**Kick-off: palletizing cobot station**

Small food and parts packers stack cartons by hand at the end of the line. They have no room for a fenced robot cell. We'll build them a palletizing station: a six-axis collaborative arm on a pedestal, with its gripper and operator panel. We plan 100 a year.

**The work**
- Cartons from 300 x 200 x 150 to 600 x 400 x 400 mm, up to 20 kg, can only be held from the top.
- They arrive on a 750 mm high conveyor that ends at one short side of the station.
- One 1,200 x 1,000 x 144 mm pallet stands at each long side. Loads reach 2,200 mm, pallet included.
- The pace is 8 cartons a minute.
- Payload is 30 kg at the tool flange, gripper included. The flange is ISO 9409-1-63-4-M6, so that customers can fit their own tools.

**The site**
- Floor outline without pallets: 1,900 x 1,450 mm at most. Mass: 750 kg at most.
- Supply: 220 V single phase, 16 A, 3.5 kW at most, and air at 6 bar.
- Indoors, with cardboard dust. The arm's joints need IP54.

**People**
- Operators change pallets with a hand truck while the station is live. With someone near, the tool stays under 250 mm/s. Safety functions aim at PL d (ISO 13849-1).
- Gaps between moving and fixed parts within reach follow ISO 13854 and ISO 13857.
- A power cut must not let the arm sink or a carton fall.
- A trapped person must be freed without mains.

**Cost**

Factory cost should stay under 28,000 US dollars. Processes and suppliers are open.

The designer's answer:

## Where the cartons lie

Each pallet is pushed against a side bar and the rear beam. Its inner edge is then 440 mm from the centreline, and its middle is level with the column. The front beam ends flush with the bars, so a hand truck can enter from the front.

The smallest carton sets the extremes. Its centre lies 540 mm from the column at the nearest and √(450² + 1,340²) = 1,414 mm at the farthest. The tool axis runs 150 mm beside the arm's plane, which leaves 519 and 1,406 mm within that plane. The cups end 412 mm below the wrist's bend axis. On an empty pallet that axis is therefore at 144 + 150 + 412 = 706 mm.

## One shoulder height is not enough

Links of 960 and 920 mm reach 1,880 mm. The air hoses limit the wrist's bend to 110°.

| Shoulder | Far, low carton | Near, low carton |
|---|---|---|
| Fixed, 1,510 mm | reached at 1,620 mm | wrist needs about 119°: fails |
| Fixed, 2,050 mm | reach is only 1,315 mm: fails | 110°: just reached |
| Lifting, 1,510 to 2,160 mm | reached | reached |

The far carton needs a shoulder below 1,954 mm, and the near one needs about 2,050 mm. I take a lift with 650 mm of stroke. It need only move between groups of cartons, not for each one.

One gap remains. If the nearest carton's top lies between about 410 and 710 mm, the wrist bends past 110° at every shoulder height. One half of the gripper must then hold the carton alone, with the tool axis 75 mm farther out. At that distance every height is within reach.

## A lift without finger traps

Rails on the moving column would come out of the cabinet with every stroke. I keep them on a fixed mast inside, so only a plain 220 mm square column and its cable duct rise. It runs through a 3 mm gap under an acetal plate with 2 mm of play. Every rigid part of the column that overhangs the cabinet top or that plate stays at least 25 mm above it.

The lifted weight is about 2.0 kN (205 kg, estimated). A 32 x 10 ball screw stands on the column's axis, so the column's own weight puts hardly any moment on the rails; the stretched arm does. The 2.4 N m servo works through a 2:1 belt and gives 2.4 x 2 x 2π x 0.9 / 0.010 = 2.7 kN. At 200 mm/s it turns at 2,400 rpm.

A torn belt would disconnect the motor's brake. A second brake therefore sits on the screw itself: 8 N m against 2,000 x 0.010 / 2π = 3.2 N m.

For the structure I assume that someone hangs 30 kg on top of the gripper, which gives about 1,100 N m at full reach. The guide blocks are 158 mm apart in height, so each carries 1,100 / 0.158 / 2 = 3.5 kN. The base joint's peak twist can add 1,530 / 0.29 / 2 = 2.6 kN. The stroke and the low cabinet force this short spacing. Any play in a block grows twelvefold at full reach.

Rail plate, sides and screw bearing stand on seats of the mast foot that are milled in one set-up. Bolts and dowels hold the plates, because welding would pull rails and screw out of line.

## Six joints from three drives

Six bought joint modules would each bring another maker's housing and electronics. The cost aim favours our own drive in three sizes, each used twice. A frameless motor, strain wave gear, crossed roller bearing and brake surround a hollow shaft. The harness runs through it, where it can't snag on cartons.

| Joint | Need | Rated / peak, N m |
|---|---|---|
| Base | acceleration; peak gives about 9 rad/s² | 1,096 / 1,530 |
| Shoulder | 30 x 9.81 x 1.88 = 553, plus links: about 970 | 1,096 / 1,530 |
| Elbow | 30 x 9.81 x 0.92 = 271, plus links: about 410 | 510 / 800 |
| Forearm roll | 30 x 9.81 x 0.15 = 44 | 510 / 800 |
| Wrist bend | acceleration, with the tool down | 85 / 200 |
| Tool turn | 0.9 kg m² for the largest carton | 85 / 200 |

The shoulder's gear sets its rating: the motor would allow 9.7 x 160 x 0.75 = 1,164 N m. Its brake holds 13 x 160 = 2,080 N m. The base bearing sees 2 x 1,100 / 0.125 = 17.6 kN from the moment, against a static rating of 51 kN.

The upper arm tube is 128 mm across with a 7 mm wall. Counting only the 4.5 mm of wall under its flutes, 1,100 N m gives about 23 MPa, and a nominal 28 MPa at the screw holes.

## Holding a carton narrower than the gripper

Two bars carry 21 cups each. A 300 x 200 mm carton leaves one row of seven open on each bar. A 0.6 mm restrictor in every cup limits that leak. I expect 40 kPa to remain, still to be tested. With an effective cup diameter of 30 mm, 28 cups hold 28 x 707 mm² x 0.040 MPa = 790 N, four times a 20 kg carton at rest. For swings, friction of 0.5 and twofold safety allow (790 / 2 / 20 - 9.81) x 0.5 = 5 m/s²; the controller must keep loaded moves to that. The valves need current to let go.

## Materials and processes at 100 a year

| Pieces | Material | Process | What it asks |
|---|---|---|---|
| Base, column | S235 tube | sawn, welded | threaded faces masked from paint |
| Mast | S235 plate | laser cut, seats milled | seats reached from one side |
| Cabinet skins | DC01, 2 mm | laser cut, bent | open corners at bends |
| Six housings, arm foot | A356 | sand cast, machined | draft, fillets, stock on bores |
| Drive cases, flanges, collars | 6061-T6 | turned | round shapes |
| Rotor shafts, cable tubes | C45 | turned, ground | seats stepped by diameter |
| Link tubes, vacuum bars | 6063-T6 | extruded | one constant section |
| Caps, conduit clamps | PA12 | powder sintered | no tool, free curves |

The housings need four patterns for 100 or 200 castings each a year. Die-casting tools would weigh heavily on such numbers. Rails, screw, gears, bearings, motors, brakes, encoders, safety controller and touchscreen are bought.

## Power, air and stopping

A 48 V supply feeds the arm. Two power wires and a signal cable rise in an energy chain and a duct behind the column, then pass from joint to joint. They twist freely in lined tubes. Air runs outside in a 25 mm conduit, which limits the base to ±180°.

On a stop, the safety controller watches the ramp, then removes drive power and closes all eight brakes. A pendant inside the console opens one arm brake at a time from a backup battery.

## Building and servicing it

The mast is assembled aside and lowered on to the deck. Each gear is meshed on the bench and bolted into its housing from the front. The motor follows from behind, without its brake, so the rotor can be turned as the wave generator enters. Brake, output flange, encoder, board and cap follow in that order. The finished joints plug into each other with radial screws. In service, a cap exposes its board, and the lift covers come off with six screws each.

## Check against the brief

| Target | Verdict |
|---|---|
| 30 kg at the flange | Met by estimate with the tool down: 970 of 1,096 N m at the shoulder |
| Pallets, 2,200 mm loads | Bottom layer: met, with the wrist at 106° of 110° near and 1,620 of 1,880 mm far. Top layer: met, with √(1,406² + 452²) = 1,477 mm from the raised shoulder. Nearest small cartons with tops at 410 to 710 mm: missed with a centred grip; the off-centre grip is to be tested |
| Conveyor at 750 mm | Met if it ends at the rear beam: the nearest small carton, 850 mm out, bends the wrist 78° of 110°, and the largest needs 1,040 of 1,880 mm |
| 8 a minute | To be tested: two 100° swings take about 2.1 of 7.5 s, longer with a carton |
| Tool flange | Met: four M6 on a 63 mm circle, 40 mm centring bore, 6 mm pin hole |
| 1,900 x 1,450 mm | Met: 1,724 x 1,300 over pads and beams |
| 750 kg | Met by estimate: 600 kg planned, the parts add up to about 640. That leaves 110 for the scanners, air receiver, crank and taller column asked for below |
| 3.5 kW | To be tested: arm supply, lift drive and control supply can give 3,000 + 750 + 350 = 4,100 W, so the controller must share the current and cap the total |
| IP54 joints | To be tested: lip seals, foam gaskets, sealing washers |
| 250 mm/s, PL d | Missed as drawn: nothing senses a person nearby. Area scanners must be added, their fields and cost worked out. PL d: to be proven, with its firmware |
| Gaps | Fingers: met at the lift, with the 25 mm of room that ISO 13854 asks for and slots of 3 mm, under ISO 13857's 4 mm for fingertips. Hands: missed, as ISO 13854 asks for 100 mm and the lowered cable box leaves 25. The column must grow by 95 mm, which leaves 120, enough for a forearm too; the shoulder, the 410 to 710 mm band and the headroom rise as much. With the shoulder at 110° and the elbow square, the gripper runs into the cabinet, and with the taller column into the mast's side and the lift motor. The controller must bar such folds; its limits are to be worked out for the new height. Watching the lift's torque is still to be tested. The arm's folds are to be checked |
| Power cut | Arm: the brakes are strong enough (shoulder 2,080 N m against 970, elbow 7 x 120 = 840 against 410, wrist 2.5 x 100 = 250 against 177 with the load's centre 600 mm out and level); how far it sinks before they close is to be tested. Carton: missed, as it is held only while the air supply lasts. An air receiver must feed the ejectors until someone has lowered the carton with the pendant; its size, weight and place are to be worked out. Whether the grip outlasts brakes that close in mid-swing is to be tested |
| Freeing a person | Missed at the lift: the pendant opens the arm's brakes, not the lift's. A hand crank, worked from outside the covers, must turn the ball screw and raise the column; how it reaches the screw's end under the deck and gets past the brakes is to be worked out. Arm: to be tested |
| 28,000 dollars | Not costed; shared drives, sand casting and tool-free plastics serve it. Prices for all parts and the assembly hours must be added up before release |

The mass limit leaves little for ballast. At 600 kg the base resists about 600 x 9.81 x 0.487 = 2.9 kN m, against 1.1 kN m from the arm. Tapped pads on the beams' outer sides take brackets for floor anchors against the swings; the arm must not run without them. Brackets and anchors are still to be sized and drawn.

These weak spots stay open:
- 30 kg on top of the gripper slightly exceeds the shoulder's rated torque; the controller must refuse more than 30 kg in all.
- At rated torque the wrist holds 30 kg, centred 600 mm from its bend axis, only to about 29° of tilt; steeper tilts must be barred at that load.
- There are no torque sensors, so full speed needs the area scanners, as there is no room for a fence.
- With the lift up and the upper arm upright, the elbow and the conduit's loop over it need about 3.4 m of headroom; we have yet to ask buyers for their ceiling heights.

The model that follows doesn't show the changes asked for above yet. They all protect people, so we can't release a station before they are built in and tested.

design.py (build123d, millimetres) builds the pieces and their assembly, and ends with product, the parts list, where each made piece names the folder of its shop programs. Its other words: bodies: what moves as one, the first standing still; joins: how the copies of a body hold; joints: a tree, each at 0 in the pose drawn; stops: copies that meet at the end of a range; couples: gears, screws, belts and cables; cables: drawn only; order: each copy with the way it comes from, and how far; show: about six seconds of the product at work; yearly: how many are made in a year; spec: the ratings, loads, sizes and flows of such a product; drives: what moves each axis; tools: tool points with their payload; unit: two parts of one bought reducer or screw. Part 1 of 5:

FILE: design.py
"""Palletizing station: a six-axis 30 kg arm on a lifting column in a console cabinet."""
import math
from types import SimpleNamespace as Sizes

from build123d import *


# ---------------------------------------------------------------- base frame
FRONT, REAR = -950, 750  # ends of the base; the first axis stands on x = 0
BEAM_W, BEAM_H, BEAM_WALL, BEAM_R, BEAM_Z = 150, 100, 6, 9, 100
FRONT_SPAN, REAR_SPAN, BEAM_CAP_T = 880, 1300, 4
FRONT_FOOT_Y, REAR_FOOT_Y, FOOT_D, FOOT_M = 365, 590, 120, 20
FOOT_PLATE = (90, 70, 20)
PAD, PAD_PITCH, PAD_Y = (85, 50, 12), 50, (388, 560)  # seats for floor anchors
DECK_W, DECK_RAIL_W, DECK_H, DECK_WALL, DECK_R, DECK_T, TIE_X = 460, 60, 100, 5, 7, 5, -330
DECK_Z = BEAM_Z + BEAM_H + DECK_H + DECK_T
BELT_WINDOW, BELT_WINDOW_X = (360, 230), 100
GUARD, GUARD_SCREWS = (REAR - FRONT - 2 * BEAM_W - 4, 430, 2), (-660, 0, 660)  # closes the deck from beam to beam
GUARD_VENT, GUARD_VENTS, GUARD_VENT_X = (4, 280), 10, 540  # the console's cooling air leaves here
BED_BAR, BED_X = (560, 50, 25), 40
BAR, BAR_WALL, BAR_Y, BAR_Z = 60, 6, 410, 140  # pallet stop bars
BAR_SPAN, BAR_TAB = REAR - FRONT - 2 * BEAM_W, (BAR + 6, 4)  # the tabs close the bars' ends and stand a little over them
BAR_L = BAR_SPAN - 2 * (BAR_TAB[1] + 1)
BRACKET, BRACKET_H, BRACKET_T, BRACKET_HOLES = 75, 50, 5, (38, 60)
PALLET_SENSOR_Z, PALLET_SENSOR_OUT, SENSOR_M, SENSOR_L, BEAM_PORT = 99, 8, 18, 70, 22  # they look out under the bars, clear of the pallets
SENSOR_PLATE, SENSOR_PLATE_X = (40, 68, 4), REAR - BEAM_W - sum(BRACKET_HOLES) / 2

# ---------------------------------------------------------------- cabinet
SHEET, BEND_R = 2, 2
CAB_FRONT, CAB_SEAM, CAB_REAR, CAB_W, CAB_TOP, CAB_KNEE, CAB_CORNER = -935, -243, 345, 440, 1285, 978, 25
DESK_ANGLE, SEAM_GAP, RETURN = 45, 2, 25
DESK_X = CAB_FRONT + (CAB_TOP - CAB_KNEE) / math.tan(math.radians(DESK_ANGLE))
SCREEN, SCREEN_CUT, SCREEN_PITCH, SCREEN_UP = (330, 260, 6), (296, 226), (314, 244), 262  # 12.1 inch: its viewing area is 246 x 185, its LCD module 279 x 209
BUTTON_UP, BUTTON_PITCH, PANEL_HOLE = 54, 80, 22.3
LAMP_X, LAMP_Y, LAMP_D = -446, 80, 50
ISOLATOR_AT, ISOLATOR_PLATE, ISOLATOR_PITCH, PADLOCK_AT = (-545, 1200), 66, 48, (-31, -6)
VENT_AT, VENT, VENT_CUT, VENT_SLATS, FAN, FAN_PITCH = (-353, 1205), 152, 116, 11, 120, 105
DOOR_AT, DOOR, DOOR_GAP, DOOR_RETURN = (-575, 680), (570, 640), 2, 16
HINGE_D, HINGE_H, HINGE_PITCH, DOOR_SWING, LOCK_IN = 12, 40, 440, 110, 40
DOOR_PAD, DOOR_PAD_GAP = (12, 40, 3), 2  # the lock draws the door on to this pad and squeezes it by a third
LOCK_L, LOCK_RAMP = DOOR_RETURN + DOOR_PAD_GAP + SHEET + 0.1, (7, 2.5)  # the tongue rides up behind the stop
FLOOR_T, CONSOLE_SCREWS = 3, [(x, y) for x in (-800, -400) for y in (-110, 110)]
FLOOR_PORT, FLOOR_PORT_SIZE = (-273, 0), (40, 220)  # cables pass under the deck
EARTH_PANEL, EARTH_FLOOR, EARTH_DOOR, EARTH_MAST, PLUG_AT = (-215, 20), (-330, -150), (-220, -270), (210, 150), (1180, 480)
BACK_HOLES, BACK_HOLE_D = [(0, 560), (0, 1040), (110, 800), (-110, 800)], 70  # cables and cooling air
PANEL, PANEL_BAR, PANEL_PITCH = (540, 620, 4), (30, 15), (500, 580)
SERVICE_CUT, REAR_PANEL_W, REAR_PANEL_T = (200, 320), 300, 4
COVER_SCREWS_X, COVER_SCREWS_Z, COVER_TOP_Y, COVER_REAR_Y = (-150, 50, 280), (360, 800, 1230), 204, 128
REGULATOR_AT, VALVES_AT, VALVE_PITCH, REAR_GLANDS = (-45, 230), (45, 200), 70, [(50, 60), (-45, 60)]  # on the rear panel
REAR_SOCKETS = [(10, 290), (72, 290), (2, 60)]  # for a scanner or light curtain, a further stop button, and the conveyor
GLAND_M, CONDUIT_M, GLAND_PITCH = 20, 25, 1.5  # EN 60423
# Units on the electrical panel: size, middle, what is bought, finish, grams
UNITS = {
    "Motion controller": ((200, 130, 50), (-120, 220), "fanless motion controller with EtherCAT and CAN, 24 V 30 W", "black paint", 1500),
    "Arm supply": ((278, 178, 64), (-80, -90), "enclosed power supply 48 V 3000 W, 62.5 A, with fans and blocking diode", "aluminium", 4000),
    "Lift drive": ((55, 170, 160), (112, -90), "EtherCAT servo drive 220 V 750 W with two-channel safe torque off, safe position by FSoE and a brake signal", "dark grey plastic", 1400),
    "Mains filter": ((50, 110, 45), (200, -90), "mains filter 250 V 20 A", "zinc steel", 450),
    "Control supply": ((215, 115, 30), (-115, -246), "cased switch-mode supply 24 V 350 W, 14.6 A, with mounting ears", "aluminium", 760),
    "Braking shunt": ((200, 100, 70), (125, -246), "shunt regulator 54 V 200 A with resistor 0.3 ohm, 500 W steady, 9.7 kW for 1 s, with thermal switch", "aluminium", 2200)}
BACKUP = ((200, 130, 100), (-600, 60), "DC UPS 24 V 10 A with 3 Ah LiFePO4 battery, its protection and thermistor, and a start button", "dark grey plastic", 1900)  # on the console's floor
PENDANT, PENDANT_AT, MAGNET_D, MAGNET_T = (70, 150, 50), (150, 640), 32, 7  # the brake release; it sticks to the console's back, just inside the door
DIN_L, DIN_Y, DIN_SCREW_X = 480, 75, 228
RAIL_UNITS = {
    "Breaker": ((36, 85, 70), [190], "circuit breaker, 2-pole, C16, for 35 mm rail", "white plastic", 240),
    "Contactor": ((45, 80, 86), [130, 75], "safety contactor 25 A, 24 V coil, mirror contacts, for 35 mm rail", "light grey plastic", 480),
    "Safety controller": ((68, 96, 110), [18], "safety PLC 24 V, PL e, with safe motion monitoring over CANopen Safety and FSoE: 16 pulse-tested inputs, monitored reset, six outputs of two force-guided contacts each, 24 V 6 A, for 35 mm rail", "#f2d21b plastic", 450),
    "Brake relay": ((16, 80, 66), [-25], "relay, 24 V coil, contacts 24 V 6 A, with surge suppressors, for 35 mm rail", "light grey plastic", 70),
    "Terminal row": ((184, 56, 46), [-126], "terminal blocks 16 mm2 with earth terminals and fuses: 63 A on 48 V; on 24 V 4 A each for the arm's brakes and the console, 2 A each for the arm's logic, its gate drivers, the brake release and the lift's brakes", "grey plastic", 560)}
SAFETY_BOARD, SAFETY_PITCH, SAFETY_AT = (160, 100), (150, 90), (120, 220)
SAFETY_PLUGS = {"supply": (-54, -41), "state": (-29, -41), "conveyor": (24, -41), "controller": (56, -41), "inputs": (-37, 41), "outputs": (37, 41)}
SAFETY_HOLES = [(k * SAFETY_PITCH[0] / 2, s * SAFETY_PITCH[1] / 2) for k in (-1, 0, 1) for s in (-1, 1)]

# ---------------------------------------------------------------- lift
STROKE = 650
MAST_FRONT, MAST_REAR, MAST_W, MAST_FOOT_T, MAST_TOP_T = -238, CAB_REAR - SHEET - REAR_PANEL_T, 424, 20, 10
MAST_Z0, MAST_Z1 = DECK_Z + MAST_FOOT_T, CAB_TOP - SHEET - MAST_TOP_T
MAST_BOLTS = [(x, y) for x in (-218, -50, 120, 295) for y in (-145, 145)]
COLUMN, COLUMN_WALL, COLUMN_R, COLUMN_Z0, COLUMN_PLATE_T, ARM_Z = 220, 6, 12, 385, 19, 1297
FINGER_GAP, FINGER_ROOM = 3, 25  # a slot that keeps a fingertip out (ISO 13857), and a gap that leaves a finger whole (ISO 13854)
CARRIAGE_W, CARRIAGE_T, BUFFER_D, BUFFER_H, BUFFER_M, BUFFER_Y = 360, 19, 40, 20, 8, (60, 160)
FACING = 1  # comes off the milled seats and edges of mast and column
# The mast is bolted, not welded: rail plate, sides and thrust case stand on three seats of the foot that are milled in one set-up, so the screw runs parallel to the rails within 0.3 mm a metre
MAST_SEAT_Z, MAST_SEAT_W, SEAT_OVER, MAST_DOWEL, MAST_DOWEL_Y = MAST_Z0 - FACING, 32, 4, (10, 24), 115
CARRIAGE_Z0, CARRIAGE_Z1 = MAST_Z0 + BUFFER_H, MAST_Z1 - BUFFER_H - STROKE
RAIL_Y, RAIL_W, RAIL_H, RAIL_L, RAIL_PITCH, RAIL_HOLES, RAIL_SEAT, RAIL_THREAD = 145, 28, 26, 940, 80, 12, 2, 15  # size 30 profile rail
BLOCK_H, BLOCK_W, BLOCK_L, BLOCK_PITCH, BLOCK_Z = 45, 60, 97, 40, (395, 553)
RAIL_X, RAIL_Z = -COLUMN / 2 - CARRIAGE_T - BLOCK_H, (MAST_SEAT_Z + MAST_Z1) / 2
RAIL_PLATE_W, RAIL_PLATE_T, MAST_SIDE_T, MAST_SIDE_L = 404, 25, 12, 397
MAST_SIDE_Y, SIDE_LAND = (RAIL_PLATE_W - MAST_SIDE_T) / 2, MAST_SIDE_T + 2
RAIL_PLATE_HOLES = [(x, y) for x in (-100, 100) for y in (-380, 0, 380)]  # they hold it on the mill
MAST_SIDE_HOLES = [(x, y) for x in (42, 367) for y in (-400, 0, 400)]  # likewise
MAST_FOOT_HOLES = [(x, y) for x in (-130, 40, 255) for y in (-160, 160)]  # likewise
RAIL_PLATE_SCREWS = [100 * (k - 4.5) for k in range(10)]  # they draw its milled lands on to the sides' milled front edges
PLATE_FOOT_SCREWS, SIDE_FOOT_SCREWS = (-175, -30, 30, 175), [35 + 66 * k for k in range(6)]  # from under the foot
RAIL_PLATE_X = RAIL_X + RAIL_SEAT - RAIL_PLATE_T
MAST_TOP_SCREWS = [(RAIL_PLATE_X + RAIL_PLATE_T / 2, y) for y in (-90, 90)] + [(x, s * MAST_SIDE_Y) for x in (-90, 190) for s in (-1, 1)]
LIMIT_Y, LIMIT_Z, REAR_SCREW_Y = 85, (CARRIAGE_Z0 + 15, CARRIAGE_Z1 + STROKE - 15), 70
SCREW_D, LEAD, SCREW_L, SCREW_Z, JOURNAL, JOURNAL_L, SCREW_END, SCREW_END_L = 32, 10, 800, 343, 25, 45, 20, 57
NUT_D, NUT_L, NUT_FLANGE, NUT_FLANGE_T, NUT_PCD, NUT_HOLES = 50, 90, 80, 12, 65, (0, 45, 135, 180, 225, 315)
THRUST_D, THRUST_W, THRUST_CASE, THRUST_PILOT, THRUST_PCD, THRUST_COVER_T = 52, 15, 104, 70, 86, 6  # two 7205 bearings
THRUST_SEAT, LOOP_HOLE = THRUST_CASE + 4, 130
BELT_PITCH, BELT_W, BELT_CENTRES, MOTOR_TEETH, SCREW_TEETH = 5, 15, 189, 24, 48  # HTD 5M, 560 long
PULLEY_Z, PULLEY_L = SCREW_Z - JOURNAL_L - 28, 28
SERVO, SERVO_L, SERVO_PILOT, SERVO_PCD, SERVO_SHAFT, MOTOR_PLATE, MOTOR_PLATE_PITCH = 80, 180, 70, 90, 19, (110, 150, 6), (80, 124)
SERVO_FLANGE_T, MAST_PORT, MAST_PORT_D = 10, (250, 95), 34
# A second brake is keyed to the ball screw itself: it holds the 3.2 N m of column, arm and carton without the belt
SCREW_BRAKE = Sizes(brake_d=90, brake_l=22, brake_pcd=78, hub_bore=26, small_m=5, hub=30, brake_nm=8)
BRAKE_PLATE, BRAKE_PLATE_T, BRAKE_POST, BRAKE_POST_PITCH, END_WASHER = 120, 6, 40, 100, (6.4, 28, 3)
BRAKE_Z, HUB_END_Z = DECK_Z - BRAKE_POST - BRAKE_PLATE_T, SCREW_Z - JOURNAL_L - SCREW_END_L - 0.5
KEY_Z = (PULLEY_Z + PULLEY_L / 2, BRAKE_Z - 6)
DUCT, DUCT_WALL, DUCT_Z = (50, 80), 3, 615  # on the column's back: it covers the cables when the lift is up
LOOP_Y, LOOP_CLAMP, LOOP_CLAMP_Z, CHAIN_W = -58, (68, 20, 21), 960, 60  # an energy chain hangs from the rear panel to the duct's mouth
LOOP_LANES = {"blue air": (-20, 8), "red air": (-11, 8), "vacuum": (-4, 4), "signal": (2, 4), "minus": (9, 6.6), "plus": (18, 6.6)}  # offset, diameter
CHAIN_X, CHAIN_END_Z = (MAST_REAR - LOOP_CLAMP[2] / 2, COLUMN / 2 + DUCT[0] - DUCT_WALL - LOOP_CLAMP[2] / 2), DUCT_Z + 12

# ---------------------------------------------------------------- the black plate round the column
WIPER_X, WIPER_W, WIPER_T, WIPER_GAP = (-195, 105), 280, 10, 2
WIPER_SCREWS = [(x, s * (WIPER_W / 2 - 14)) for x in (-160, 80) for s in (-1, 1)]

# ---------------------------------------------------------------- arm
SHOULDER_Z, UPPER_ARM, FOREARM = 1510, 960, 920
ELBOW_Z = SHOULDER_Z + UPPER_ARM
ARM_FOOT, ARM_FOOT_T, ARM_FOOT_CORNER, ARM_FOOT_PCD = COLUMN - 2, 25, 20, 220
ARM_FOOT_DOWELS = (240, (135, 315))  # circle and angles
ARM_DOWEL, ARM_DOWEL_DEPTH = (10, 24), 14  # the pin, and its seat in the foot
ARM_FOOT_BOLTS = [a + b for a in range(0, 360, 90) for b in (36, 54)]
JOINT_GAP, BEARING_W, GASKET_T, GASKET_GAP, BOARD_T, POST_ANGLES = 1, 7, 3, 2, 1.6, (60, 120, 240, 300)

TUBE_BEARING_W, SEAT_HUB, GEAR_PLAY = 4, 5.5, 0.02  # the gear's seat in the housing is H6, to the h6 of bearing and circular spline


def drive_sizes(**given):
    """One size of joint drive. z runs from the output face to the cap."""
    d = Sizes(**given)
    d.cup_z = d.cross_z + d.cross_w  # back of the output bearing
    d.spline_z = d.cup_z + d.cup_l - d.spline_w
    d.web_z = d.cup_z + d.cup_l  # the housing's web, on which gear and motor seat
    d.case_z = d.web_z + d.web_t
    d.front_z = d.web_z + 5  # front rotor bearing
    d.stator_z = d.front_z + BEARING_W + d.winding + 2
    d.case_top = d.stator_z + d.stack + d.winding + 4
    d.rear_z = d.case_top - 3  # rear rotor bearing
    d.brake_z = d.case_top + 8
    d.ring_z = d.brake_z + d.brake_l + 1  # encoder rings
    d.post_l = d.brake_l + 18
    d.seat_z = d.case_top + 3 + d.post_l
    d.seat_t = d.small_m
    d.board_z = d.seat_z + d.seat_t + d.spacer
    d.bore_d = d.gear_d + GEAR_PLAY
    d.pillar_z = d.board_z + BOARD_T + d.pillar
    d.bus_x = (d.seat_d - d.wire) / 2  # where the bus passes the board's rim
    d.skirt_bore = d.brake_d + 1
    d.lanes = {"plus": d.lane, "minus": (d.lane[0], -d.lane[1]), "signal": (d.signal_lane, 0)}  # in the cable tube
    d.press_l = round(d.web_t / 3)  # the land of the motor case's pilot that is tight
    d.case_pin = d.case_pin_l - d.web_t - d.dowel  # how far the dowel stands over the motor's seat: further than the pilot is long
    d.lead_z = d.stator_z + d.stack + (d.winding + 1) / 2  # the motor's leads pass between the stack and the end plate
    d.window = (math.ceil(d.phase_y[-1] + d.phase + 5), d.stator_z + d.stack - 2)  # their notch in the case: width, floor
    rim = round(math.sqrt((d.seat_d / 2) ** 2 - (d.plug_y + 6) ** 2)) - 1
    d.plugs = {"plus": d.terminal, "minus": (d.terminal[0], -d.terminal[1]), "tube": d.sockets[0], "branch": d.sockets[1],
               "motor": (d.plug_x, 0), "brake": (-rim, d.plug_y), "encoder": (-rim, -d.plug_y)}  # on the board
    return d


# High-torque cup gears with their makers' screw circles; motors, brakes and output bearings are made to order
# rated is the lesser of motor torque x ratio x 0.75 and the gear's greatest average torque; peak is the gear's repeated peak
# amps gives that peak by sine drive, at 0.124, 0.110 and 0.132 N m/A; tube is (body, seats, bore); wire and phase are the diameters of 10, 6 and 1.5 mm2, signal those of 5 x 0.5 and 5 x 0.14 mm2
LARGE = drive_sizes(
    name="Large", frame=50, ratio=160, gear_d=170, teeth_d=127, cup_l=58, spline_w=22, ring_pcd=150, ring_m=8, ring_l=100, hold_l=90, play=0.15,
    boss_d=80, boss_t=12, boss_bore=40, boss_pcd=60, boss_m=14, boss_l=30, cross_z=14, cross_w=28, race_d=125, roller=9, load_kn=(33, 51), out_pcd=98, out_m=10, out_l=30,
    spigot=160, spigot_l=26, pocket=120, land=150, seal_w=10, radial_m=8, radial_n=12, radial_l=25, dowel=6, dowel_l=14, dowel_r=71, case_pin_l=32, liner=(1.2, 4),
    web_t=12, case_pilot=132, case_flange=164, case_flange_t=12, case_d=140, stator_d=125, stator_bore=94, stack=50, winding=7, rotor_bore=79,
    bearing=(50, 65, 6810), cam_bore=44, hub_bore=46, shaft_bore=35, brake_d=110, brake_l=22, brake_pcd=100, brake_nm=13, small_m=4,
    tube=(32, 30, 27), tube_bearing=(37, 6706), tube_seal=(45, 4), encoder_d=68, seat_d=164, skirt=4, cap_pcd=150, spacer=6, pillar=15, notch=(24, 18), pad=(-39, 42, 72),
    wire=6.6, phase=6.6, signal=4, lane=(0, 5), signal_lane=6, terminal=(18, 49), sockets=((31, 11), (53, -11)), plug_x=-52, plug_y=11.5, phase_y=(-23, 0, 23),
    torque=9.7, rpm=(2000, 3200), amps=110, average=1096, rated=1096, peak=1530,
    grams=dict(spline=1600, cup=660, cam=950, outer=2100, inner=2200, stator=1750, rotor=760, ring=26, brake=850, disc=70, seal=150))
MEDIUM = drive_sizes(
    name="Medium", frame=40, ratio=120, gear_d=135, teeth_d=102, cup_l=46, spline_w=17, ring_pcd=120, ring_m=6, ring_l=80, hold_l=75, play=0.15,
    boss_d=64, boss_t=9, boss_bore=32, boss_pcd=50, boss_m=10, boss_l=20, cross_z=13, cross_w=24, race_d=100, roller=7.5, load_kn=(22, 33), out_pcd=78, out_m=8, out_l=25,
    spigot=126, spigot_l=22, pocket=96, land=115, seal_w=9, radial_m=6, radial_n=8, radial_l=20, dowel=5, dowel_l=12, dowel_r=55.5, case_pin_l=28, liner=(1.2, 4),
    web_t=10, case_pilot=106, case_flange=130, case_flange_t=10, case_d=110, stator_d=95, stator_bore=70, stack=46, winding=6, rotor_bore=58,
    bearing=(40, 52, 6808), cam_bore=34, hub_bore=36, shaft_bore=28, brake_d=82, brake_l=22, brake_pcd=72, brake_nm=7, small_m=4,
    tube=(26, 25, 22), tube_bearing=(32, 6705), tube_seal=(34, 4), encoder_d=56, seat_d=132, skirt=2.5, cap_pcd=118, spacer=6, pillar=15, notch=(22, 15), pad=(-30, 24, 66),
    wire=6.6, phase=5.3, signal=4, lane=(0, 5), signal_lane=6, terminal=(18, 49), sockets=((31, 11), (37, -11)), plug_x=-48, plug_y=11.5, phase_y=(-23, 0, 23),
    torque=5.7, rpm=(2400, 3600), amps=85, average=586, rated=510, peak=800,
    grams=dict(spline=850, cup=340, cam=510, outer=1130, inner=1180, stator=920, rotor=410, ring=16, brake=470, disc=35, seal=70))
SMALL = drive_sizes(
    name="Small", frame=25, ratio=100, gear_d=85, teeth_d=63.5, cup_l=32, spline_w=10, ring_pcd=75, ring_m=4, ring_l=55, hold_l=50, play=0.08,
    boss_d=40, boss_t=6, boss_bore=20, boss_pcd=30, boss_m=6, boss_l=12, cross_z=9, cross_w=16, race_d=60, roller=4.5, load_kn=(9, 13), out_pcd=47, out_m=5, out_l=16,
    spigot=80, spigot_l=14, pocket=60, land=70, seal_w=6, radial_m=4, radial_n=6, radial_l=12, dowel=3, dowel_l=8, dowel_r=35, case_pin_l=16, liner=(0.8, 2.5),
    web_t=6, case_pilot=66, case_flange=83, case_flange_t=12, case_d=73, stator_d=60, stator_bore=44, stack=25, winding=4, rotor_bore=33,
    bearing=(25, 37, 6805), cam_bore=20, hub_bore=22, shaft_bore=15.5, brake_d=55, brake_l=17, brake_pcd=47, brake_nm=2.5, small_m=3,
    tube=(14, 12, 10), tube_bearing=(18, 6701), tube_seal=(22, 3), encoder_d=38, seat_d=84, skirt=1.5, cap_pcd=74, spacer=5, pillar=10, notch=(14, 8), pad=(-18, 10, 26),
    wire=3, phase=4, signal=2.8, lane=(-1, 1.9), signal_lane=2.2, terminal=(10, 26), sockets=((27, 2), (17, -2)), plug_x=-37, plug_y=15, phase_y=(0,),
    torque=1.2, rpm=(2500, 3000), amps=25, average=140, rated=85, peak=200,
    grams=dict(spline=190, cup=80, cam=130, outer=320, inner=280, stator=210, rotor=110, ring=11, brake=185, disc=12, seal=22))
RING_SCREWS, BOSS_SCREWS, OUTPUT_SCREWS, FLAT_DEPTH = 16, 8, 12, 1
RING_ANGLES = [k * 360 / RING_SCREWS for k in range(RING_SCREWS)]
HOLD_ANGLES = RING_ANGLES[::4]  # these ring screws end in the housing's web and hold the gear while the motor goes in; the others run on into the motor case
CASE_ANGLES = [a for a in RING_ANGLES if a not in HOLD_ANGLES]
PILOT_LEAD, LINER_PLAY, LEAD_SLOT = 0.1, 0.2, 8
WRIST_OUTLET, WRIST_SOCKET = (-9, 46), (22, 10)  # the medium board's fused terminal and fused signal socket for the two wrist drives
FIT, CLOSE_FIT, PRESS, GLUE_GAP, BEARING_PLAY, BEARING_PRESS = 0.06, 0.02, 0.03, 0.1, 0.02, 0.008  # on the diameter; the rotor bearings' seats are ground to k5
DOWEL_SLOT = 2  # in mast foot and arm foot the second dowel sits in a slot that is this much longer than wide

# Housings: radius, swell of the back, round nose, branch (height, radius, length), the cap's seam over the branch and at the back, and the blend round the branch and under the swell
# pocket is how far behind the axis the swell is cored out, as a part of the radius
SHOULDER = Sizes(name="Shoulder", drive=LARGE, socket=LARGE, r=92, back=19, nose=45, branch_z=110, branch_r=90, branch_l=130, high=234, low=177, wall=6, blend=6, pocket=0.65)
ELBOW = Sizes(name="Elbow", drive=MEDIUM, socket=MEDIUM, r=80, back=36, nose=25, branch_z=110, branch_r=73, branch_l=104, high=225, low=165, wall=6, blend=5, pocket=0.45)
ROLL = Sizes(name="Roll", drive=MEDIUM, socket=MEDIUM, r=73, back=26, nose=14, branch_z=82, branch_r=71, branch_l=130, high=238, low=132, wall=5, blend=5, pocket=0.65)
WRIST = Sizes(name="Wrist", drive=SMALL, socket=SMALL, r=48, back=14, nose=18, branch_z=85, branch_r=46, branch_l=65, high=150, low=116, wall=4, blend=4, pocket=None)
STEP_DRAFT, CAST_FLOOR, CAST_FILLET, CAP_WALL = 2, 2, 2, 3
BASE_CAP = Sizes(name="Base", on=SHOULDER, top=277, edge=14, disc=(115, 7))
SHOULDER_CAP = Sizes(name="Shoulder", on=SHOULDER, top=266, edge=14, disc=(115, 1))
ELBOW_CAP = Sizes(name="Elbow", on=ELBOW, top=250, edge=14, disc=(90, 1))
ROLL_CAP = Sizes(name="Roll", on=ROLL, top=263, edge=14, disc=(90, 1))
WRIST_CAP = Sizes(name="Wrist", on=WRIST, top=176, edge=8, disc=(54, 1))
ARM_Y = SHOULDER.branch_l + SHOULDER.branch_z  # the upper arm stands beside the first axis
WRIST_Y = WRIST.branch_z + WRIST.branch_l

# Collars: ring (diameter, height), end of the cone, whole length, depth of the tube's glued seat. Link tubes: fluted extrusions; a clamp is (from the nearer end, angle)
SHOULDER_COLLAR = Sizes(name="Shoulder", drive=LARGE, ring=(180, 12), cone=46, length=66, seat=62)
ELBOW_COLLAR = Sizes(name="Elbow", drive=MEDIUM, ring=(148, 14), cone=22, length=42, seat=34)
FOREARM_COLLAR = Sizes(name="Forearm", drive=MEDIUM, ring=(142, 26), cone=46, length=66, seat=38)
WRIST_COLLAR = Sizes(name="Wrist", drive=SMALL, ring=(92, 8), cone=11, length=31, seat=22)
COLLAR_SCREW_IN = 11
UPPER_TUBE = Sizes(name="Upper arm", d=128, wall=7, flutes=24, flute=(6, 2.5), m=6, screw_l=12, sleeve=139, collars=(SHOULDER_COLLAR, ELBOW_COLLAR), conduit=88, clamps=[(-46, 45)])
FORE_TUBE = Sizes(name="Forearm", d=86, wall=5, flutes=20, flute=(5, 2), m=5, screw_l=10, sleeve=96, collars=(FOREARM_COLLAR, WRIST_COLLAR), conduit=80, clamps=[(52, 90), (-46, 90)])
UPPER_TUBE.length = UPPER_ARM - SHOULDER.branch_l - ELBOW.branch_l - sum(c.length - c.seat for c in UPPER_TUBE.collars)
FORE_TUBE.length = FOREARM - ROLL.branch_z - WRIST.branch_l - sum(c.length - c.seat for c in FORE_TUBE.collars)

# Conduit, its clamps and the cable box
CONDUIT_D, CLAMP_W, CLAMP_WALL, CLAMP_SPREAD = 25, 20, 6, 2
SHOULDER_CLAMP_AT, SHOULDER_CLAMP_PITCH, SHOULDER_CLAMP_OUT = (15, 124), 36, 112
FOOT_CLAMP_X, FOOT_CLAMP_SCREWS, FOOT_CLAMP_Y, CONDUIT_Z = (-115, -20), (-80, -40), -128, 1338
FOOT_CLAMP_T, FOOT_NOTCH_R = 5, 10  # its flange is let into the foot, flush with the column
FOOT_NOTCH_Y = FOOT_CLAMP_T - COLUMN / 2
BOX_L, BOX_W, BOX_Z0, BOX_Z1, BOX_T, BOX_SCREWS, BOX_SCREW_Z, BOX_FITTING_Y = 111, 290, MAST_Z1 + MAST_TOP_T + FINGER_ROOM, 1359, 4, (157, 200), 1326, -113
BOX_FLOOR_T, BOX_FIX_Y, BOX_FIX_Z = 3, (-80, -36, 36, 80), 1316
CONNECTOR, CONNECTOR_AT, CONNECTOR_PITCH = (24, 36, 36), (195, 45), 34  # one half of the arm's connector, and where the halves meet
FOOT_SIDE_Z = ARM_Z + ARM_FOOT_T / 2
BUS_LOOP_W, BUS_LOOP_Z = 52, SCREW_Z + SCREW_L + 60  # the base joint's loop of slack: width, and the middle of its bend, which stays 25 over the ball screw

# ---------------------------------------------------------------- gripper
TOOL_L, TOOL_D, TOOL_PCD, TOOL_PILOT = 37, 80, 63, 40  # ISO 9409-1-63-4-M6
STEM_D, STEM_BORE, STEM_L, STEM_FLANGE_T, STEM_FOOT_T, STEM_FILLET, STEM_PILOT = 32, 20, 176, 10, 8, 6, 30
STEM_SCREWS = (45, 135, 225, 315)
BRIDGE, BRIDGE_PITCH, BRIDGE_WINDOW = (120, 280, 8), (100, 116), (76, 76)
VAC_L, VAC_W, VAC_H, VAC_Y, END_T, END_GASKET = 270, 130, 50, 75, 14, 1
VAC_ROOM, EJECTOR_D, EJECTOR_L, EJECTOR_Z, END_SCREWS = (104, 12, 14), 19, 150, 34, (116, 34)
VAC_WALL, VAC_GROOVE, CUP_RIB, SCREW_RIB, EXHAUST_D = 2.5, 5, (14, 7.5), (13, 15), 16
CUP_D, CUP_H, CUP_PITCH, CUP_GRID, G18, G18_PITCH = 40, 56, (41, 42), (7, 3), 9.73, 0.907  # G1/8 pipe thread
SWITCH_Y, SILENCER_X, SPLITTER, SPLITTER_AT = 46, -100, (14, 36, 10), (-49, -45)
# An uncovered cup leaks 3 l/min through its restrictor: with a row of seven open, a bar keeps 40 kPa, and 28 cups hold 790 N
RESTRICTOR = 0.6

PITCH = {3: 0.5, 4: 0.7, 5: 0.8, 6: 1, 8: 1.25, 10: 1.5, 12: 1.75, 14: 2, 18: 1, 20: 2.5, 22: 1.5, 25: 1.5, G18: G18_PITCH}
CLEAR = {3: 3.4, 4: 4.5, 5: 5.5, 6: 6.6, 8: 9, 10: 11, 12: 13.5, 14: 15.5}
BOARD_HOLE = {3: 3.2, 4: 4.3}
HEAD = {3: 5.5, 4: 7, 5: 8.5, 6: 10, 8: 13, 10: 16, 12: 18, 14: 21}
KEY = {3: 2.5, 4: 3, 5: 4, 6: 5, 8: 6, 10: 8, 12: 10, 14: 12}
WASHER_T = 1.6  # ISO 7089, M6
SUNK = 0.6  # countersunk heads lie this far under a round face
UP, DOWN = (Align.CENTER, Align.CENTER, Align.MIN), (Align.CENTER, Align.CENTER, Align.MAX)
CUT = Mode.SUBTRACT


# ================================================================ features
def frame(origin, z=(0, 0, 1), x=None):
    return Location(Plane(origin, x_dir=x or ((0, 1, 0) if abs(z[0]) > 0.9 else (1, 0, 0)), z_dir=z))


def polar(r, angle):
    return r * math.cos(math.radians(angle)), r * math.sin(math.radians(angle))


def circle_of(pcd, angles, z, down=False):
    """Places on a bolt circle; angles is a list, or a number of even steps."""
    angles = [k * 360 / angles for k in range(angles)] if isinstance(angles, int) else angles
    return [frame((*polar(pcd / 2, a), z), (0, 0, -1 if down else 1)) for a in angles]


def round_about(r, n, z, start=0.5):
    """Places that look outward from a round face."""
    return [frame((*polar(r, a), z), (*polar(1, a), 0), (0, 0, 1)) for a in ((k + start) * 360 / n for k in range(n))]


def corners(w, h):
    return [(a * w / 2, b * h / 2) for a in (-1, 1) for b in (-1, 1)]


def drill(places, d, depth):
    with Locations(*places):
        Cylinder(d / 2, depth, align=DOWN, mode=CUT)


def tap(places, m, depth):
    """A blind thread, with the tap drill three pitches deeper."""
    drill(places, m, depth)
    drill(places, m - PITCH[m], depth + 3 * PITCH[m])


def countersink(places, m, depth):
    with Locations(*places):
        Cone(CLEAR[m] / 2, 1.12 * m + 1, 1.12 * m + 1 - CLEAR[m] / 2, align=DOWN, mode=CUT)
    drill(places, CLEAR[m], depth)


def dowel_seats(places, d, depth):
    """A reamed hole for the first dowel of a pair, and for the second a slot that points at it: the hole places the piece, the slot's flanks clock it."""
    first, second = places
    drill([first], d, depth)
    with BuildSketch(Plane(second.position, x_dir=first.position - second.position, z_dir=second.z_axis.direction)) as slot:
        SlotCenterToCenter(DOWEL_SLOT, d + CLOSE_FIT)
    extrude(slot.sketch, -depth, mode=CUT)


def turned(*points, mode=Mode.ADD):
    """Revolves (radius, z) corners about z; a third number is that corner's chamfer."""
    outline = []
    for k, p in enumerate(points):
        here = Vector(p[:2])
        if len(p) == 2:
            outline.append(p)
        else:
            outline += [tuple(here + (Vector(q[:2]) - here).normalized() * p[2])[:2] for q in (points[k - 1], points[(k + 1) % len(points)])]
    with BuildSketch(Plane.XZ) as section:
        Polygon(*outline, align=None)
    revolve(section.sketch, Axis.Z, mode=mode)


def ring(outer, inner, z0, z1, mode=Mode.ADD):
    turned((inner / 2, z0), (outer / 2, z0), (outer / 2, z1), (inner / 2, z1), mode=mode)


def rod(d, z0, z1, x=0, y=0, mode=Mode.ADD):
    with Locations((x, y, z0)):
        Cylinder(d / 2, z1 - z0, align=UP, mode=mode)


def block(x0, x1, y0, y1, z0, z1, mode=Mode.ADD):
    with Locations(((x0 + x1) / 2, (y0 + y1) / 2, (z0 + z1) / 2)):
        Box(abs(x1 - x0), abs(y1 - y0), abs(z1 - z0), mode=mode)


def slab(w, h, z0, z1, r=2, at=((0, 0),), mode=Mode.ADD):
    """A rounded rectangle at each of the places, from z0 to z1."""
    with BuildSketch(Plane.XY.offset(z0)) as plan:
        with Locations(*at):
            RectangleRounded(w, h, r)
    extrude(plan.sketch, z1 - z0, dir=(0, 0, 1), mode=mode)


def hexagon(flats, z0, z1, mode=Mode.ADD):
    with BuildSketch(Plane.XY.offset(z0)) as plan:
        RegularPolygon(flats / 2, 6, major_radius=False)
    extrude(plan.sketch, z1 - z0, mode=mode)


def box_tube(w, h, wall, r, length):
    """A hollow section along z, about its middle."""
    slab(w, h, -length / 2, length / 2, r)
    slab(w - 2 * wall, h - 2 * wall, -length / 2, length / 2, r - wall, mode=CUT)


def folded(plane, points, t, r, length):
    """A bent strip: points are the middle of the sheet, r the inner radius."""
    with BuildSketch(plane) as section:
        with BuildLine():
            FilletPolyline(*points, radius=r + t / 2)
        trace(line_width=t)
    extrude(section.sketch, length)


def on_top(points, z):
    return [Pos(x, y, z) for x, y in points]


# ================================================================ base frame (tubes lie along z, with y up)
def pallet_side(distances):
    return [frame((BEAM_W / 2, BAR_Z - BEAM_Z - BEAM_H / 2, s * a), (1, 0, 0)) for s in (-1, 1) for a in distances]


def beam_ports():
    return [frame((BEAM_W / 4, BEAM_H / 2, 0), (0, 1, 0)), pallet_side([0])[0]]


def make_beam(span, foot_y, rear=False):
    """Its +x side faces the pallets."""
    with BuildPart() as beam:
        box_tube(BEAM_W, BEAM_H, BEAM_WALL, BEAM_R, span - 2 * BEAM_CAP_T)
        drill([frame((0, -BEAM_H / 2, s * foot_y), (0, -1, 0)) for s in (-1, 1)], FOOT_M + 2, BEAM_WALL)
        drill(pallet_side([BAR_Y - BAR / 2 - a for a in BRACKET_HOLES]), 6, BEAM_WALL)
        if rear:  # for the pallet sensors' cables
            drill(beam_ports(), BEAM_PORT, BEAM_WALL)
    return beam.part


def make_beam_cap():
    with BuildPart() as cap:
        slab(BEAM_W - 3, BEAM_H - 3, 0, BEAM_CAP_T, BEAM_R - 1.5)
    return cap.part


def make_foot_plate():
    with BuildPart() as plate:
        slab(*FOOT_PLATE[:2], 0, FOOT_PLATE[2], 5)
        rod(FOOT_M, 0, FOOT_PLATE[2], mode=CUT)
    return plate.part


def make_anchor_pad():
    with BuildPart() as pad:
        slab(*PAD[:2], 0, PAD[2], 10)
        drill(circle_of(PAD_PITCH, 2, PAD[2]), 10, PAD[2])
    return pad.part


def make_deck_tube(length, mitred=True):
    with BuildPart() as tube:
        box_tube(DECK_RAIL_W, DECK_H, DECK_WALL, DECK_R, length)
        for s in (-1, 1) if mitred else ():
            split(bisect_by=Plane((DECK_RAIL_W / 2, 0, s * length / 2), z_dir=(-1, 0, s)), keep=Keep.BOTTOM)
    return tube.part


def make_deck_rail():
    with BuildPart() as rail:
        add(make_deck_tube(REAR - FRONT))
        drill([frame((0, -DECK_H / 2, z), (0, -1, 0)) for z in GUARD_SCREWS], 5, DECK_WALL)
    return rail.part


def guard_screws():
    return [Pos(x, s * (DECK_W - DECK_RAIL_W) / 2, GUARD[2]) for x in GUARD_SCREWS for s in (-1, 1)]


def make_belt_guard():
    with BuildPart() as guard:
        slab(*GUARD[:2], 0, GUARD[2], 10)
        drill(guard_screws(), CLEAR[5], GUARD[2])
        slab(*GUARD_VENT, 0, GUARD[2], 1.5, [(GUARD_VENT_X + 3 * k * GUARD_VENT[0], 0) for k in range(GUARD_VENTS)], CUT)
    return guard.part


def make_bed_bar():
    with BuildPart() as bar:
        block(-BED_BAR[0] / 2, BED_BAR[0] / 2, -BED_BAR[1] / 2, BED_BAR[1] / 2, 0, BED_BAR[2])
        drill([Pos(x - BED_X, 0, BED_BAR[2]) for x, y in MAST_BOLTS if y > 0], 12, BED_BAR[2])
    return bar.part


def make_deck_plate():
    with BuildPart() as plate:
        slab(REAR - FRONT - 4, DECK_W - 4, 0, DECK_T, 4, [((FRONT + REAR) / 2, 0)])
        slab(*BELT_WINDOW, 0, DECK_T, 20, [(BELT_WINDOW_X, 0)], CUT)
        slab(*FLOOR_PORT_SIZE, 0, DECK_T, 15, [FLOOR_PORT], CUT)
        drill(on_top(MAST_BOLTS, DECK_T), CLEAR[12], DECK_T)
        drill(on_top(CONSOLE_SCREWS, DECK_T), 5, DECK_T)
        drill(on_top(unit_screws(BACKUP), DECK_T), 4, DECK_T)
    return plate.part


def make_pallet_bar():
    with BuildPart() as bar:
        box_tube(BAR, BAR, BAR_WALL, BAR_WALL + 1, BAR_L)
        drill([frame((BAR / 2, 0, s * (BAR_SPAN / 2 - a)), (1, 0, 0)) for s in (-1, 1) for a in BRACKET_HOLES], 6, BAR_WALL)
    return bar.part


def make_bar_tab():
    with BuildPart() as tab:
        slab(BAR, BAR_TAB[0], 0, BAR_TAB[1], 3, [(0, (BAR_TAB[0] - BAR) / 2)])
    return tab.part


def bracket_screws():
    return [frame((a, BRACKET_T, 0), (0, 1, 0)) for a in BRACKET_HOLES] + [frame((BRACKET_T, a, 0), (1, 0, 0)) for a in BRACKET_HOLES]


def make_bar_bracket():
    t = BRACKET_T
    with BuildPart() as bracket:
        folded(Plane.XY.offset(-BRACKET_H / 2), [(BRACKET, t / 2), (t / 2, t / 2), (t / 2, BRACKET)], t, t, BRACKET_H)
        drill(bracket_screws(), CLEAR[6], t)
    return bracket.part


def sensor_plate_screws():
    return [Pos(s * (BRACKET_HOLES[1] - BRACKET_HOLES[0]) / 2, 0, SENSOR_PLATE[2]) for s in (-1, 1)]


def make_sensor_plate():
    """It hangs from the screws of a rear bracket; y is up."""
    w, h, t = SENSOR_PLATE
    with BuildPart() as plate:
        slab(w, h, 0, t, 8, [(0, 12 - h / 2)])
        drill(sensor_plate_screws(), CLEAR[6], t)
        drill([Pos(0, PALLET_SENSOR_Z - BAR_Z, t)], SENSOR_M + 0.5, t)
    return plate.part


def make_levelling_foot():
    r = FOOT_D / 2
    with BuildPart() as foot:
        turned((0, 5), (r, 5), (r, 17, 3), (r - 12, 21), (22, 33), (0, 33))
        hexagon(30, 33, 56)
        turned((0, 56), (FOOT_M / 2, 56), (FOOT_M / 2, 150, 1.5), (0, 150))
    return foot.part


def make_foot_sole():
    with BuildPart() as sole:
        turned((0, 0), (FOOT_D / 2 - 1, 0, 1.5), (FOOT_D / 2 - 1, 5), (0, 5))
    return sole.part


def make_proximity_switch():
    with BuildPart() as switch:
        turned((0, 0), (SENSOR_M / 2, 0, 0.5), (SENSOR_M / 2, 15 - SENSOR_L), (6, 15 - SENSOR_L), (6, -SENSOR_L, 1), (0, -SENSOR_L))
    return switch.part


# ================================================================ console (z = 0 on the deck)
CAB_H, HALF = CAB_TOP - DECK_Z, CAB_W / 2
DESK = frame((CAB_FRONT, 0, CAB_KNEE - DECK_Z), (-polar(1, DESK_ANGLE)[1], 0, polar(1, DESK_ANGLE)[0]), (0, -1, 0))  # y runs up the slope
BUTTONS = [((k - 1.5) * BUTTON_PITCH, BUTTON_UP) for k in range(4)]  # the stop button, then start, pause and reset


def near_wall(x, z, depth=0):
    return frame((x, depth - HALF, z - DECK_Z), (0, -1, 0))


def roof_line(under):
    """The console's top as seen from the side, so far under its outer face."""
    c, s = polar(1, DESK_ANGLE)
    start = (CAB_FRONT - (SHEET - under) * s, CAB_KNEE - DECK_Z - SHEET / c + (SHEET - under) * c)
    return [start, (DESK_X + under * (1 - c) / s, CAB_H - under), (CAB_SEAM, CAB_H - under)]

def make_console_shell():
    with BuildPart() as room:
        with BuildSketch(Plane.XZ) as side:
            Polygon((CAB_FRONT, 0), (CAB_SEAM, 0), *roof_line(SHEET)[::-1], align=None)
            fillet(side.vertices().group_by(Axis.Y)[-1].sort_by(Axis.X)[0], BEND_R)
        extrude(amount=HALF, both=True)
        slab(2 * (CAB_SEAM - CAB_FRONT), CAB_W, 0, CAB_H, CAB_CORNER, [(CAB_SEAM, 0)], Mode.INTERSECT)
    walls = [f for f in room.faces() if abs(f.normal_at().Z) < 1e-3 and f.normal_at().X < 0.5]
    with BuildPart() as shell:
        thicken(walls, -SHEET)
        drill([near_wall(*VENT_AT)], VENT_CUT, SHEET)
        drill([near_wall(*VENT_AT) * Pos(p) for p in corners(FAN_PITCH, FAN_PITCH)], CLEAR[4], SHEET)
        drill([near_wall(*ISOLATOR_AT)], 12, SHEET)
        drill([near_wall(*ISOLATOR_AT) * Pos(p) for p in corners(ISOLATOR_PITCH, ISOLATOR_PITCH)], CLEAR[4], SHEET)
        with BuildSketch(Plane.XZ.offset(-HALF)):  # door opening
            with Locations((DOOR_AT[0], DOOR_AT[1] - DECK_Z)):
                RectangleRounded(DOOR[0] + 2 * DOOR_GAP, DOOR[1] + 2 * DOOR_GAP, 2)
        extrude(amount=SHEET, mode=CUT)
    return shell.part


def make_console_top():
    lip = Plane(DESK * Pos(0, -SHEET * math.tan(math.radians(DESK_ANGLE)), 0))
    along = CAB_CORNER / math.cos(math.radians(DESK_ANGLE))
    with BuildPart() as top:
        folded(Plane.XZ.offset(-HALF), roof_line(SHEET / 2), SHEET, BEND_R, CAB_W)
        with BuildSketch(lip):  # the front corners follow the shell
            with Locations(*[(s * HALF, 0) for s in (-1, 1)]):
                Rectangle(2 * CAB_CORNER, 2 * along)
            with Locations(*[(s * (HALF - CAB_CORNER), along) for s in (-1, 1)]):
                Ellipse(CAB_CORNER, along, mode=CUT)
        extrude(amount=-SHEET, mode=CUT)
        with BuildSketch(Plane(DESK)):
            with Locations((0, SCREEN_UP)):
                RectangleRounded(*SCREEN_CUT, 3)
        extrude(amount=-SHEET, mode=CUT)
        drill([DESK * Pos(x, y + SCREEN_UP) for x, y in corners(*SCREEN_PITCH)], CLEAR[4], SHEET)
        drill([DESK * Pos(p) for p in BUTTONS] + [Pos(LAMP_X, s * LAMP_Y, CAB_H) for s in (-1, 1)], PANEL_HOLE, SHEET)
    return top.part


def make_console_back():
    with BuildPart() as back:
        slab(CAB_W - 2 * SHEET, CAB_H - SHEET, 0, SHEET, 1, [(0, (CAB_H - SHEET) / 2)])
        drill([Pos(y, z - DECK_Z, SHEET) for y, z in BACK_HOLES], BACK_HOLE_D, SHEET)
    return back.part


def make_console_floor():
    x0, x1 = CAB_FRONT + SHEET, CAB_SEAM - SHEET
    with BuildPart() as floor:
        block(x0, x1, SHEET - HALF, HALF - SHEET, 0, FLOOR_T)
        fillet(floor.edges().filter_by(Axis.Z).group_by(Axis.X)[0], CAB_CORNER - SHEET)
        slab(*FLOOR_PORT_SIZE, 0, FLOOR_T, 15, [FLOOR_PORT], CUT)
        drill(on_top(CONSOLE_SCREWS, FLOOR_T), CLEAR[5], FLOOR_T)
        drill(on_top(unit_screws(BACKUP), FLOOR_T), CLEAR[4], FLOOR_T)
        drill([Pos(*EARTH_FLOOR, FLOOR_T)], 5, FLOOR_T)
    return floor.part


def make_panel_bar():
    with BuildPart() as bar:
        block(-PANEL_BAR[0] / 2, PANEL_BAR[0] / 2, -PANEL[1] / 2, PANEL[1] / 2, -PANEL_BAR[1], 0)
        drill([Pos(0, s * PANEL_PITCH[1] / 2) for s in (-1, 1)], 6, PANEL_BAR[1])
    return bar.part


def unit_screws(unit):
    (w, h, _), (x, y) = unit[:2]
    return [(x + s * (w / 2 + 6), y + s * (h / 2 - 10)) for s in (-1, 1)]


def safety_spots():
    return [(SAFETY_AT[0] + x, SAFETY_AT[1] + y) for x, y in SAFETY_HOLES]


def make_electrical_panel():
    with BuildPart() as panel:
        slab(*PANEL[:2], 0, PANEL[2], 5)
        drill(on_top(corners(*PANEL_PITCH), PANEL[2]), CLEAR[6], PANEL[2])
        drill(on_top([p for unit in UNITS.values() for p in unit_screws(unit)] + [(s * DIN_SCREW_X, DIN_Y) for s in (-1, 1)], PANEL[2]), 4, PANEL[2])
        drill(on_top(safety_spots(), PANEL[2]), 3, PANEL[2])
        drill([Pos(*EARTH_PANEL, PANEL[2])], 5, PANEL[2])
    return panel.part


def make_safety_board():
    with BuildPart() as board:
        slab(*SAFETY_BOARD, 0, BOARD_T, 3)
        drill(on_top(SAFETY_HOLES, BOARD_T), BOARD_HOLE[3], BOARD_T)
    return board.part


def make_unit(about):
    """A cased unit with two ears, vent slots and a row of terminals."""
    (w, h, d), (u, v) = about[:2]
    with BuildPart() as unit:
        slab(w, h, 0, d)
        ears = [(x - u, y - v) for x, y in unit_screws(about)]
        slab(16, 16, 0, 2, 2, [(x - math.copysign(2, x), y) for x, y in ears])
        drill(on_top(ears, 2), CLEAR[4], 2)
        slab(3, h / 3, d - 1, d, 1, [(x, -h / 6) for x in range(-int(w / 24) * 10, int(w / 2) - 6, 10)], CUT)
        slab(min(w - 10, 80), 14, d, d + 10, 1, [(0, h / 2 - 12)])
    return unit.part


def make_release_pendant():
    """y is up: the selector over the button, and the lead's gland below."""
    w, h, d = PENDANT
    with BuildPart() as pendant:
        slab(w, h, 0, d, 8)
        rod(30, d, d + 6, 0, h / 4)
        slab(8, 28, d + 6, d + 16, 3, [(0, h / 4)])
        rod(30, d, d + 10, 0, -h / 4)
        drill([Pos(0, -h / 4, d + 10)], 22, 3)  # a collar guards the button
        with Locations(frame((0, -h / 2, d / 2), (0, -1, 0))):
            Cylinder(9, 20, align=UP)
        rod(4, 0, 10, mode=CUT)
    return pendant.part


def make_pot_magnet():
    with BuildPart() as magnet:
        turned((0, -MAGNET_T), (MAGNET_D / 2, -MAGNET_T), (MAGNET_D / 2, 0, 1), (2, 0), (2, 8), (0, 8))
    return magnet.part


def make_earth_lug():
    with BuildPart() as lug:
        slab(17, 9.5, 0, 1, 4.5, [(3.75, 0)])
        with Locations(frame((8, 0, 3), (1, 0, 0))):
            Cylinder(3, 13, align=UP)
        rod(5.3, 0, 1, mode=CUT)
    return lug.part


def make_mains_plug():
    """IEC 60309, 16 A; z runs from its cord grip to its pins."""
    with BuildPart() as plug:
        turned((0, 0), (11, 0, 2), (15, 28), (23, 48), (26, 84, 1), (21.75, 84), (21.75, 121, 1), (19, 121), (19, 86), (0, 86))
        with Locations((0, 0, 86)):
            with PolarLocations(8.75, 3):
                Cylinder(2.5, 34, align=UP)
    return plug.part


def make_din_rail():
    """EN 60715, 35 x 7.5."""
    with BuildPart() as rail:
        block(-DIN_L / 2, DIN_L / 2, -13.5, 13.5, 0, 7.5)
        block(-DIN_L / 2, DIN_L / 2, -17.5, 17.5, 6.5, 7.5)
        block(-DIN_L / 2, DIN_L / 2, -12.5, 12.5, 1, 7.5, CUT)
        drill([Pos(s * DIN_SCREW_X, 0, 1) for s in (-1, 1)], CLEAR[4], 1)
    return rail.part


def make_rail_unit(name):
    w, h, d = RAIL_UNITS[name][0]
    with BuildPart() as unit:
        slab(w, h, 4, 0.7 * d, 1)
        slab(w, h / 2, 0.7 * d, d, 1)
        block(-w, w, -17.5, 17.5, 6.5, 7.5, CUT)
        block(-w, w, -16.9, 16.9, 4, 6.5, CUT)  # its clip catches under the rail's lips
        drill([Pos(x, s * 0.38 * h, 0.7 * d) for x in range(9 - w // 2, w // 2 - 4, 14) for s in (-1, 1)], 6, 3)
    return unit.part


def make_touchscreen():
    with BuildPart() as screen:
        slab(*SCREEN[:2], 0, SCREEN[2], 4)
        slab(SCREEN[0] - 26, SCREEN[1] - 32, SCREEN[2] - 0.3, SCREEN[2], 1, mode=CUT)
        slab(SCREEN_CUT[0] - 2, SCREEN_CUT[1] - 2, -38, 0, 4)
        drill([frame((x, y, 0), (0, 0, -1)) for x, y in corners(*SCREEN_PITCH)], 4, 5)
    return screen.part


def make_push_button():
    with BuildPart() as button:
        turned((0, 2.5), (8.5, 2.5), (8.5, 1.8), (9, 1.8), (9, 2.2), (12.5, 2.2, 1), (12.5, 0), (11, 0), (11, -16), (10, -16), (10, -30), (0, -30))
        slab(0.5, 2.8, -37, -30, 0.1, [(-5.5, 0), (0, 0), (5.5, 0)])
    return button.part


def make_stop_button():
    with BuildPart() as button:
        turned((0, 39), (12, 38), (20, 33, 2), (20, 24), (11, 20), (11, 11), (14.7, 11, 1), (14.7, 0), (11, 0), (11, -16), (10.5, -16), (10.5, -47), (0, -47))
    return button.part


def make_stop_legend():
    with BuildPart() as disc:
        ring(66, PANEL_HOLE, 0, 1)
    return disc.part


def make_panel_nut(m=22, flats=27, h=5):
    with BuildPart() as nut:
        hexagon(flats, 0, h)
        rod(m, 0, h, mode=CUT)
    return nut.part


def make_lamp_base():
    with BuildPart() as base:
        turned((0, 16), (LAMP_D / 2, 16, 0.5), (LAMP_D / 2, 7), (LAMP_D / 2 - 3, 7), (LAMP_D / 2 - 3, 0), (11, 0), (11, -16), (0, -16))
    return base.part


def make_lamp_dome():
    with BuildPart() as dome:
        rod(LAMP_D - 3, 16, 22)
        with Locations((0, 0, 22)):
            Sphere(LAMP_D / 2 - 1.5, 0, 90, align=UP)
    return dome.part


def make_isolator():
    with BuildPart() as switch:
        slab(60, 60, -SHEET - 62, -SHEET, 4)
        rod(8, -SHEET, 20)
        drill(on_top(corners(ISOLATOR_PITCH, ISOLATOR_PITCH), -SHEET), 4, 12)
    return switch.part


def make_isolator_plate():
    with BuildPart() as plate:
        slab(ISOLATOR_PLATE, ISOLATOR_PLATE, 0, 6, 5)
        rod(56, 6, 11)
        rod(14, 6, 11, *PADLOCK_AT)
        rod(7, 3, 11, *PADLOCK_AT, mode=CUT)
        rod(10, 0, 11, mode=CUT)
        drill(on_top(corners(ISOLATOR_PITCH, ISOLATOR_PITCH), 6), CLEAR[4], 6)
    return plate.part


def make_isolator_knob():
    with BuildPart() as knob:
        turned((0, 20), (4, 20), (4, 11), (27, 11), (27, 24, 2), (0, 24))
        slab(54, 13, 24, 40, 5)
    return knob.part


def make_louvre():
    opening, deep = VENT - 18, 10
    with BuildPart() as louvre:
        slab(VENT, VENT, 0, deep, 4)
        chamfer(louvre.edges().group_by(Axis.Z)[-1], 2)
        slab(opening, opening - 4, 2, deep, 1, [(0, -2)], CUT)
        rod(VENT_CUT, 0, 2, mode=CUT)
        with BuildSketch(Plane.YZ):
            with Locations((-2, 0)):
                with GridLocations((opening - 4) / (VENT_SLATS + 0.2), 1, VENT_SLATS, 1):
                    Polygon((-5, deep), (3, deep), (6, 3), (4, 3), align=None)
        extrude(amount=opening / 2, both=True)
        for x, y in corners(FAN_PITCH, FAN_PITCH):
            rod(8, 0, deep - 1, x, y)
        drill([frame((x, y, 0), (0, 0, -1)) for x, y in corners(FAN_PITCH, FAN_PITCH)], 4, 8.6)
    return louvre.part


def make_fan():
    with BuildPart() as fan:
        slab(FAN, FAN, 0, 25, 6)
        ring(FAN - 4, 44, 0, 25, CUT)
        block(-FAN / 2, FAN / 2, -3, 3, 0, 3)
        with Locations((0, 0, 14)):
            with PolarLocations(38, 7):
                Box(36, 24, 1.5, rotation=(40, 0, 0))
        drill(on_top(corners(FAN_PITCH, FAN_PITCH), 25), CLEAR[4], 25)
    return fan.part


# ---------------------------------------------------------------- service door (z = 0 on its outer face, x toward its lock)
def make_door():
    (w, h), m, gap = DOOR, SHEET / 2, SHEET + BEND_R
    with BuildPart() as door:
        folded(Plane.XZ.offset(gap - h / 2), [(m - w / 2, -DOOR_RETURN), (m - w / 2, -m), (w / 2 - m, -m), (w / 2 - m, -DOOR_RETURN)], SHEET, BEND_R, h - 2 * gap)
        folded(Plane.YZ.offset(gap + 2 - w / 2), [(m - h / 2, -DOOR_RETURN), (m - h / 2, -m), (h / 2 - m, -m), (h / 2 - m, -DOOR_RETURN)], SHEET, BEND_R, w - 2 * gap - 4)
        drill([Pos(w / 2 - LOCK_IN, 0)], PANEL_HOLE, SHEET)
        drill([Pos(EARTH_DOOR)], 5, SHEET)
    return door.part


def make_door_stop():
    """The door shuts on the pad on its lip, and the lock's tongue turns behind it. x = 0 at the door's edge."""
    wall, lip = -1.5 * SHEET, -DOOR_RETURN - DOOR_PAD_GAP - SHEET / 2
    with BuildPart() as stop:
        folded(Plane.XZ.offset(-25), [(-10, lip), (9, lip), (9, wall), (24, wall)], SHEET, BEND_R, 50)
    return stop.part


def make_door_pad():
    with BuildPart() as pad:
        slab(*DOOR_PAD[:2], 0, DOOR_PAD[2], 1)
    return pad.part


def make_hinge_half(moving):
    """A weld-on hinge about z. The wall lies at y = HINGE_D / 2, the door toward +x."""
    r = HINGE_D / 2
    with BuildPart() as half:
        if moving:
            rod(HINGE_D, 0, HINGE_H)
            block(0, 22, r - 3, r, 0, HINGE_H)
            rod(r + 0.1, 0, HINGE_H / 2 + 1, mode=CUT)
        else:
            rod(HINGE_D, -HINGE_H, 0)
            block(-22, 0, r - 3, r, -HINGE_H, 0)
            rod(r, 0, HINGE_H / 2)
            with Locations(Rot(0, 0, -DOOR_SWING)):  # the lug on which the door stops
                block(0, 14, -r / 2, r - 3, -10, 0)
                block(r + 1, 14, -r / 2, r - 3, 0, 10)
    return half.part


def make_lock_body():
    with BuildPart() as body:
        turned((7, 4), (14, 4, 1.5), (14, 0), (11, 0), (11, -LOCK_L), (7, -LOCK_L))
    return body.part


def make_lock_barrel():
    with BuildPart() as barrel:
        rod(13.9, -LOCK_L, 8)
        slab(8, 50, 8, 24, 3.5)  # wing knob
        block(-4, 4, -4, 4, -LOCK_L - 2.8, -LOCK_L)
        rod(5, -LOCK_L - 3, 8 - LOCK_L, mode=CUT)
    return barrel.part
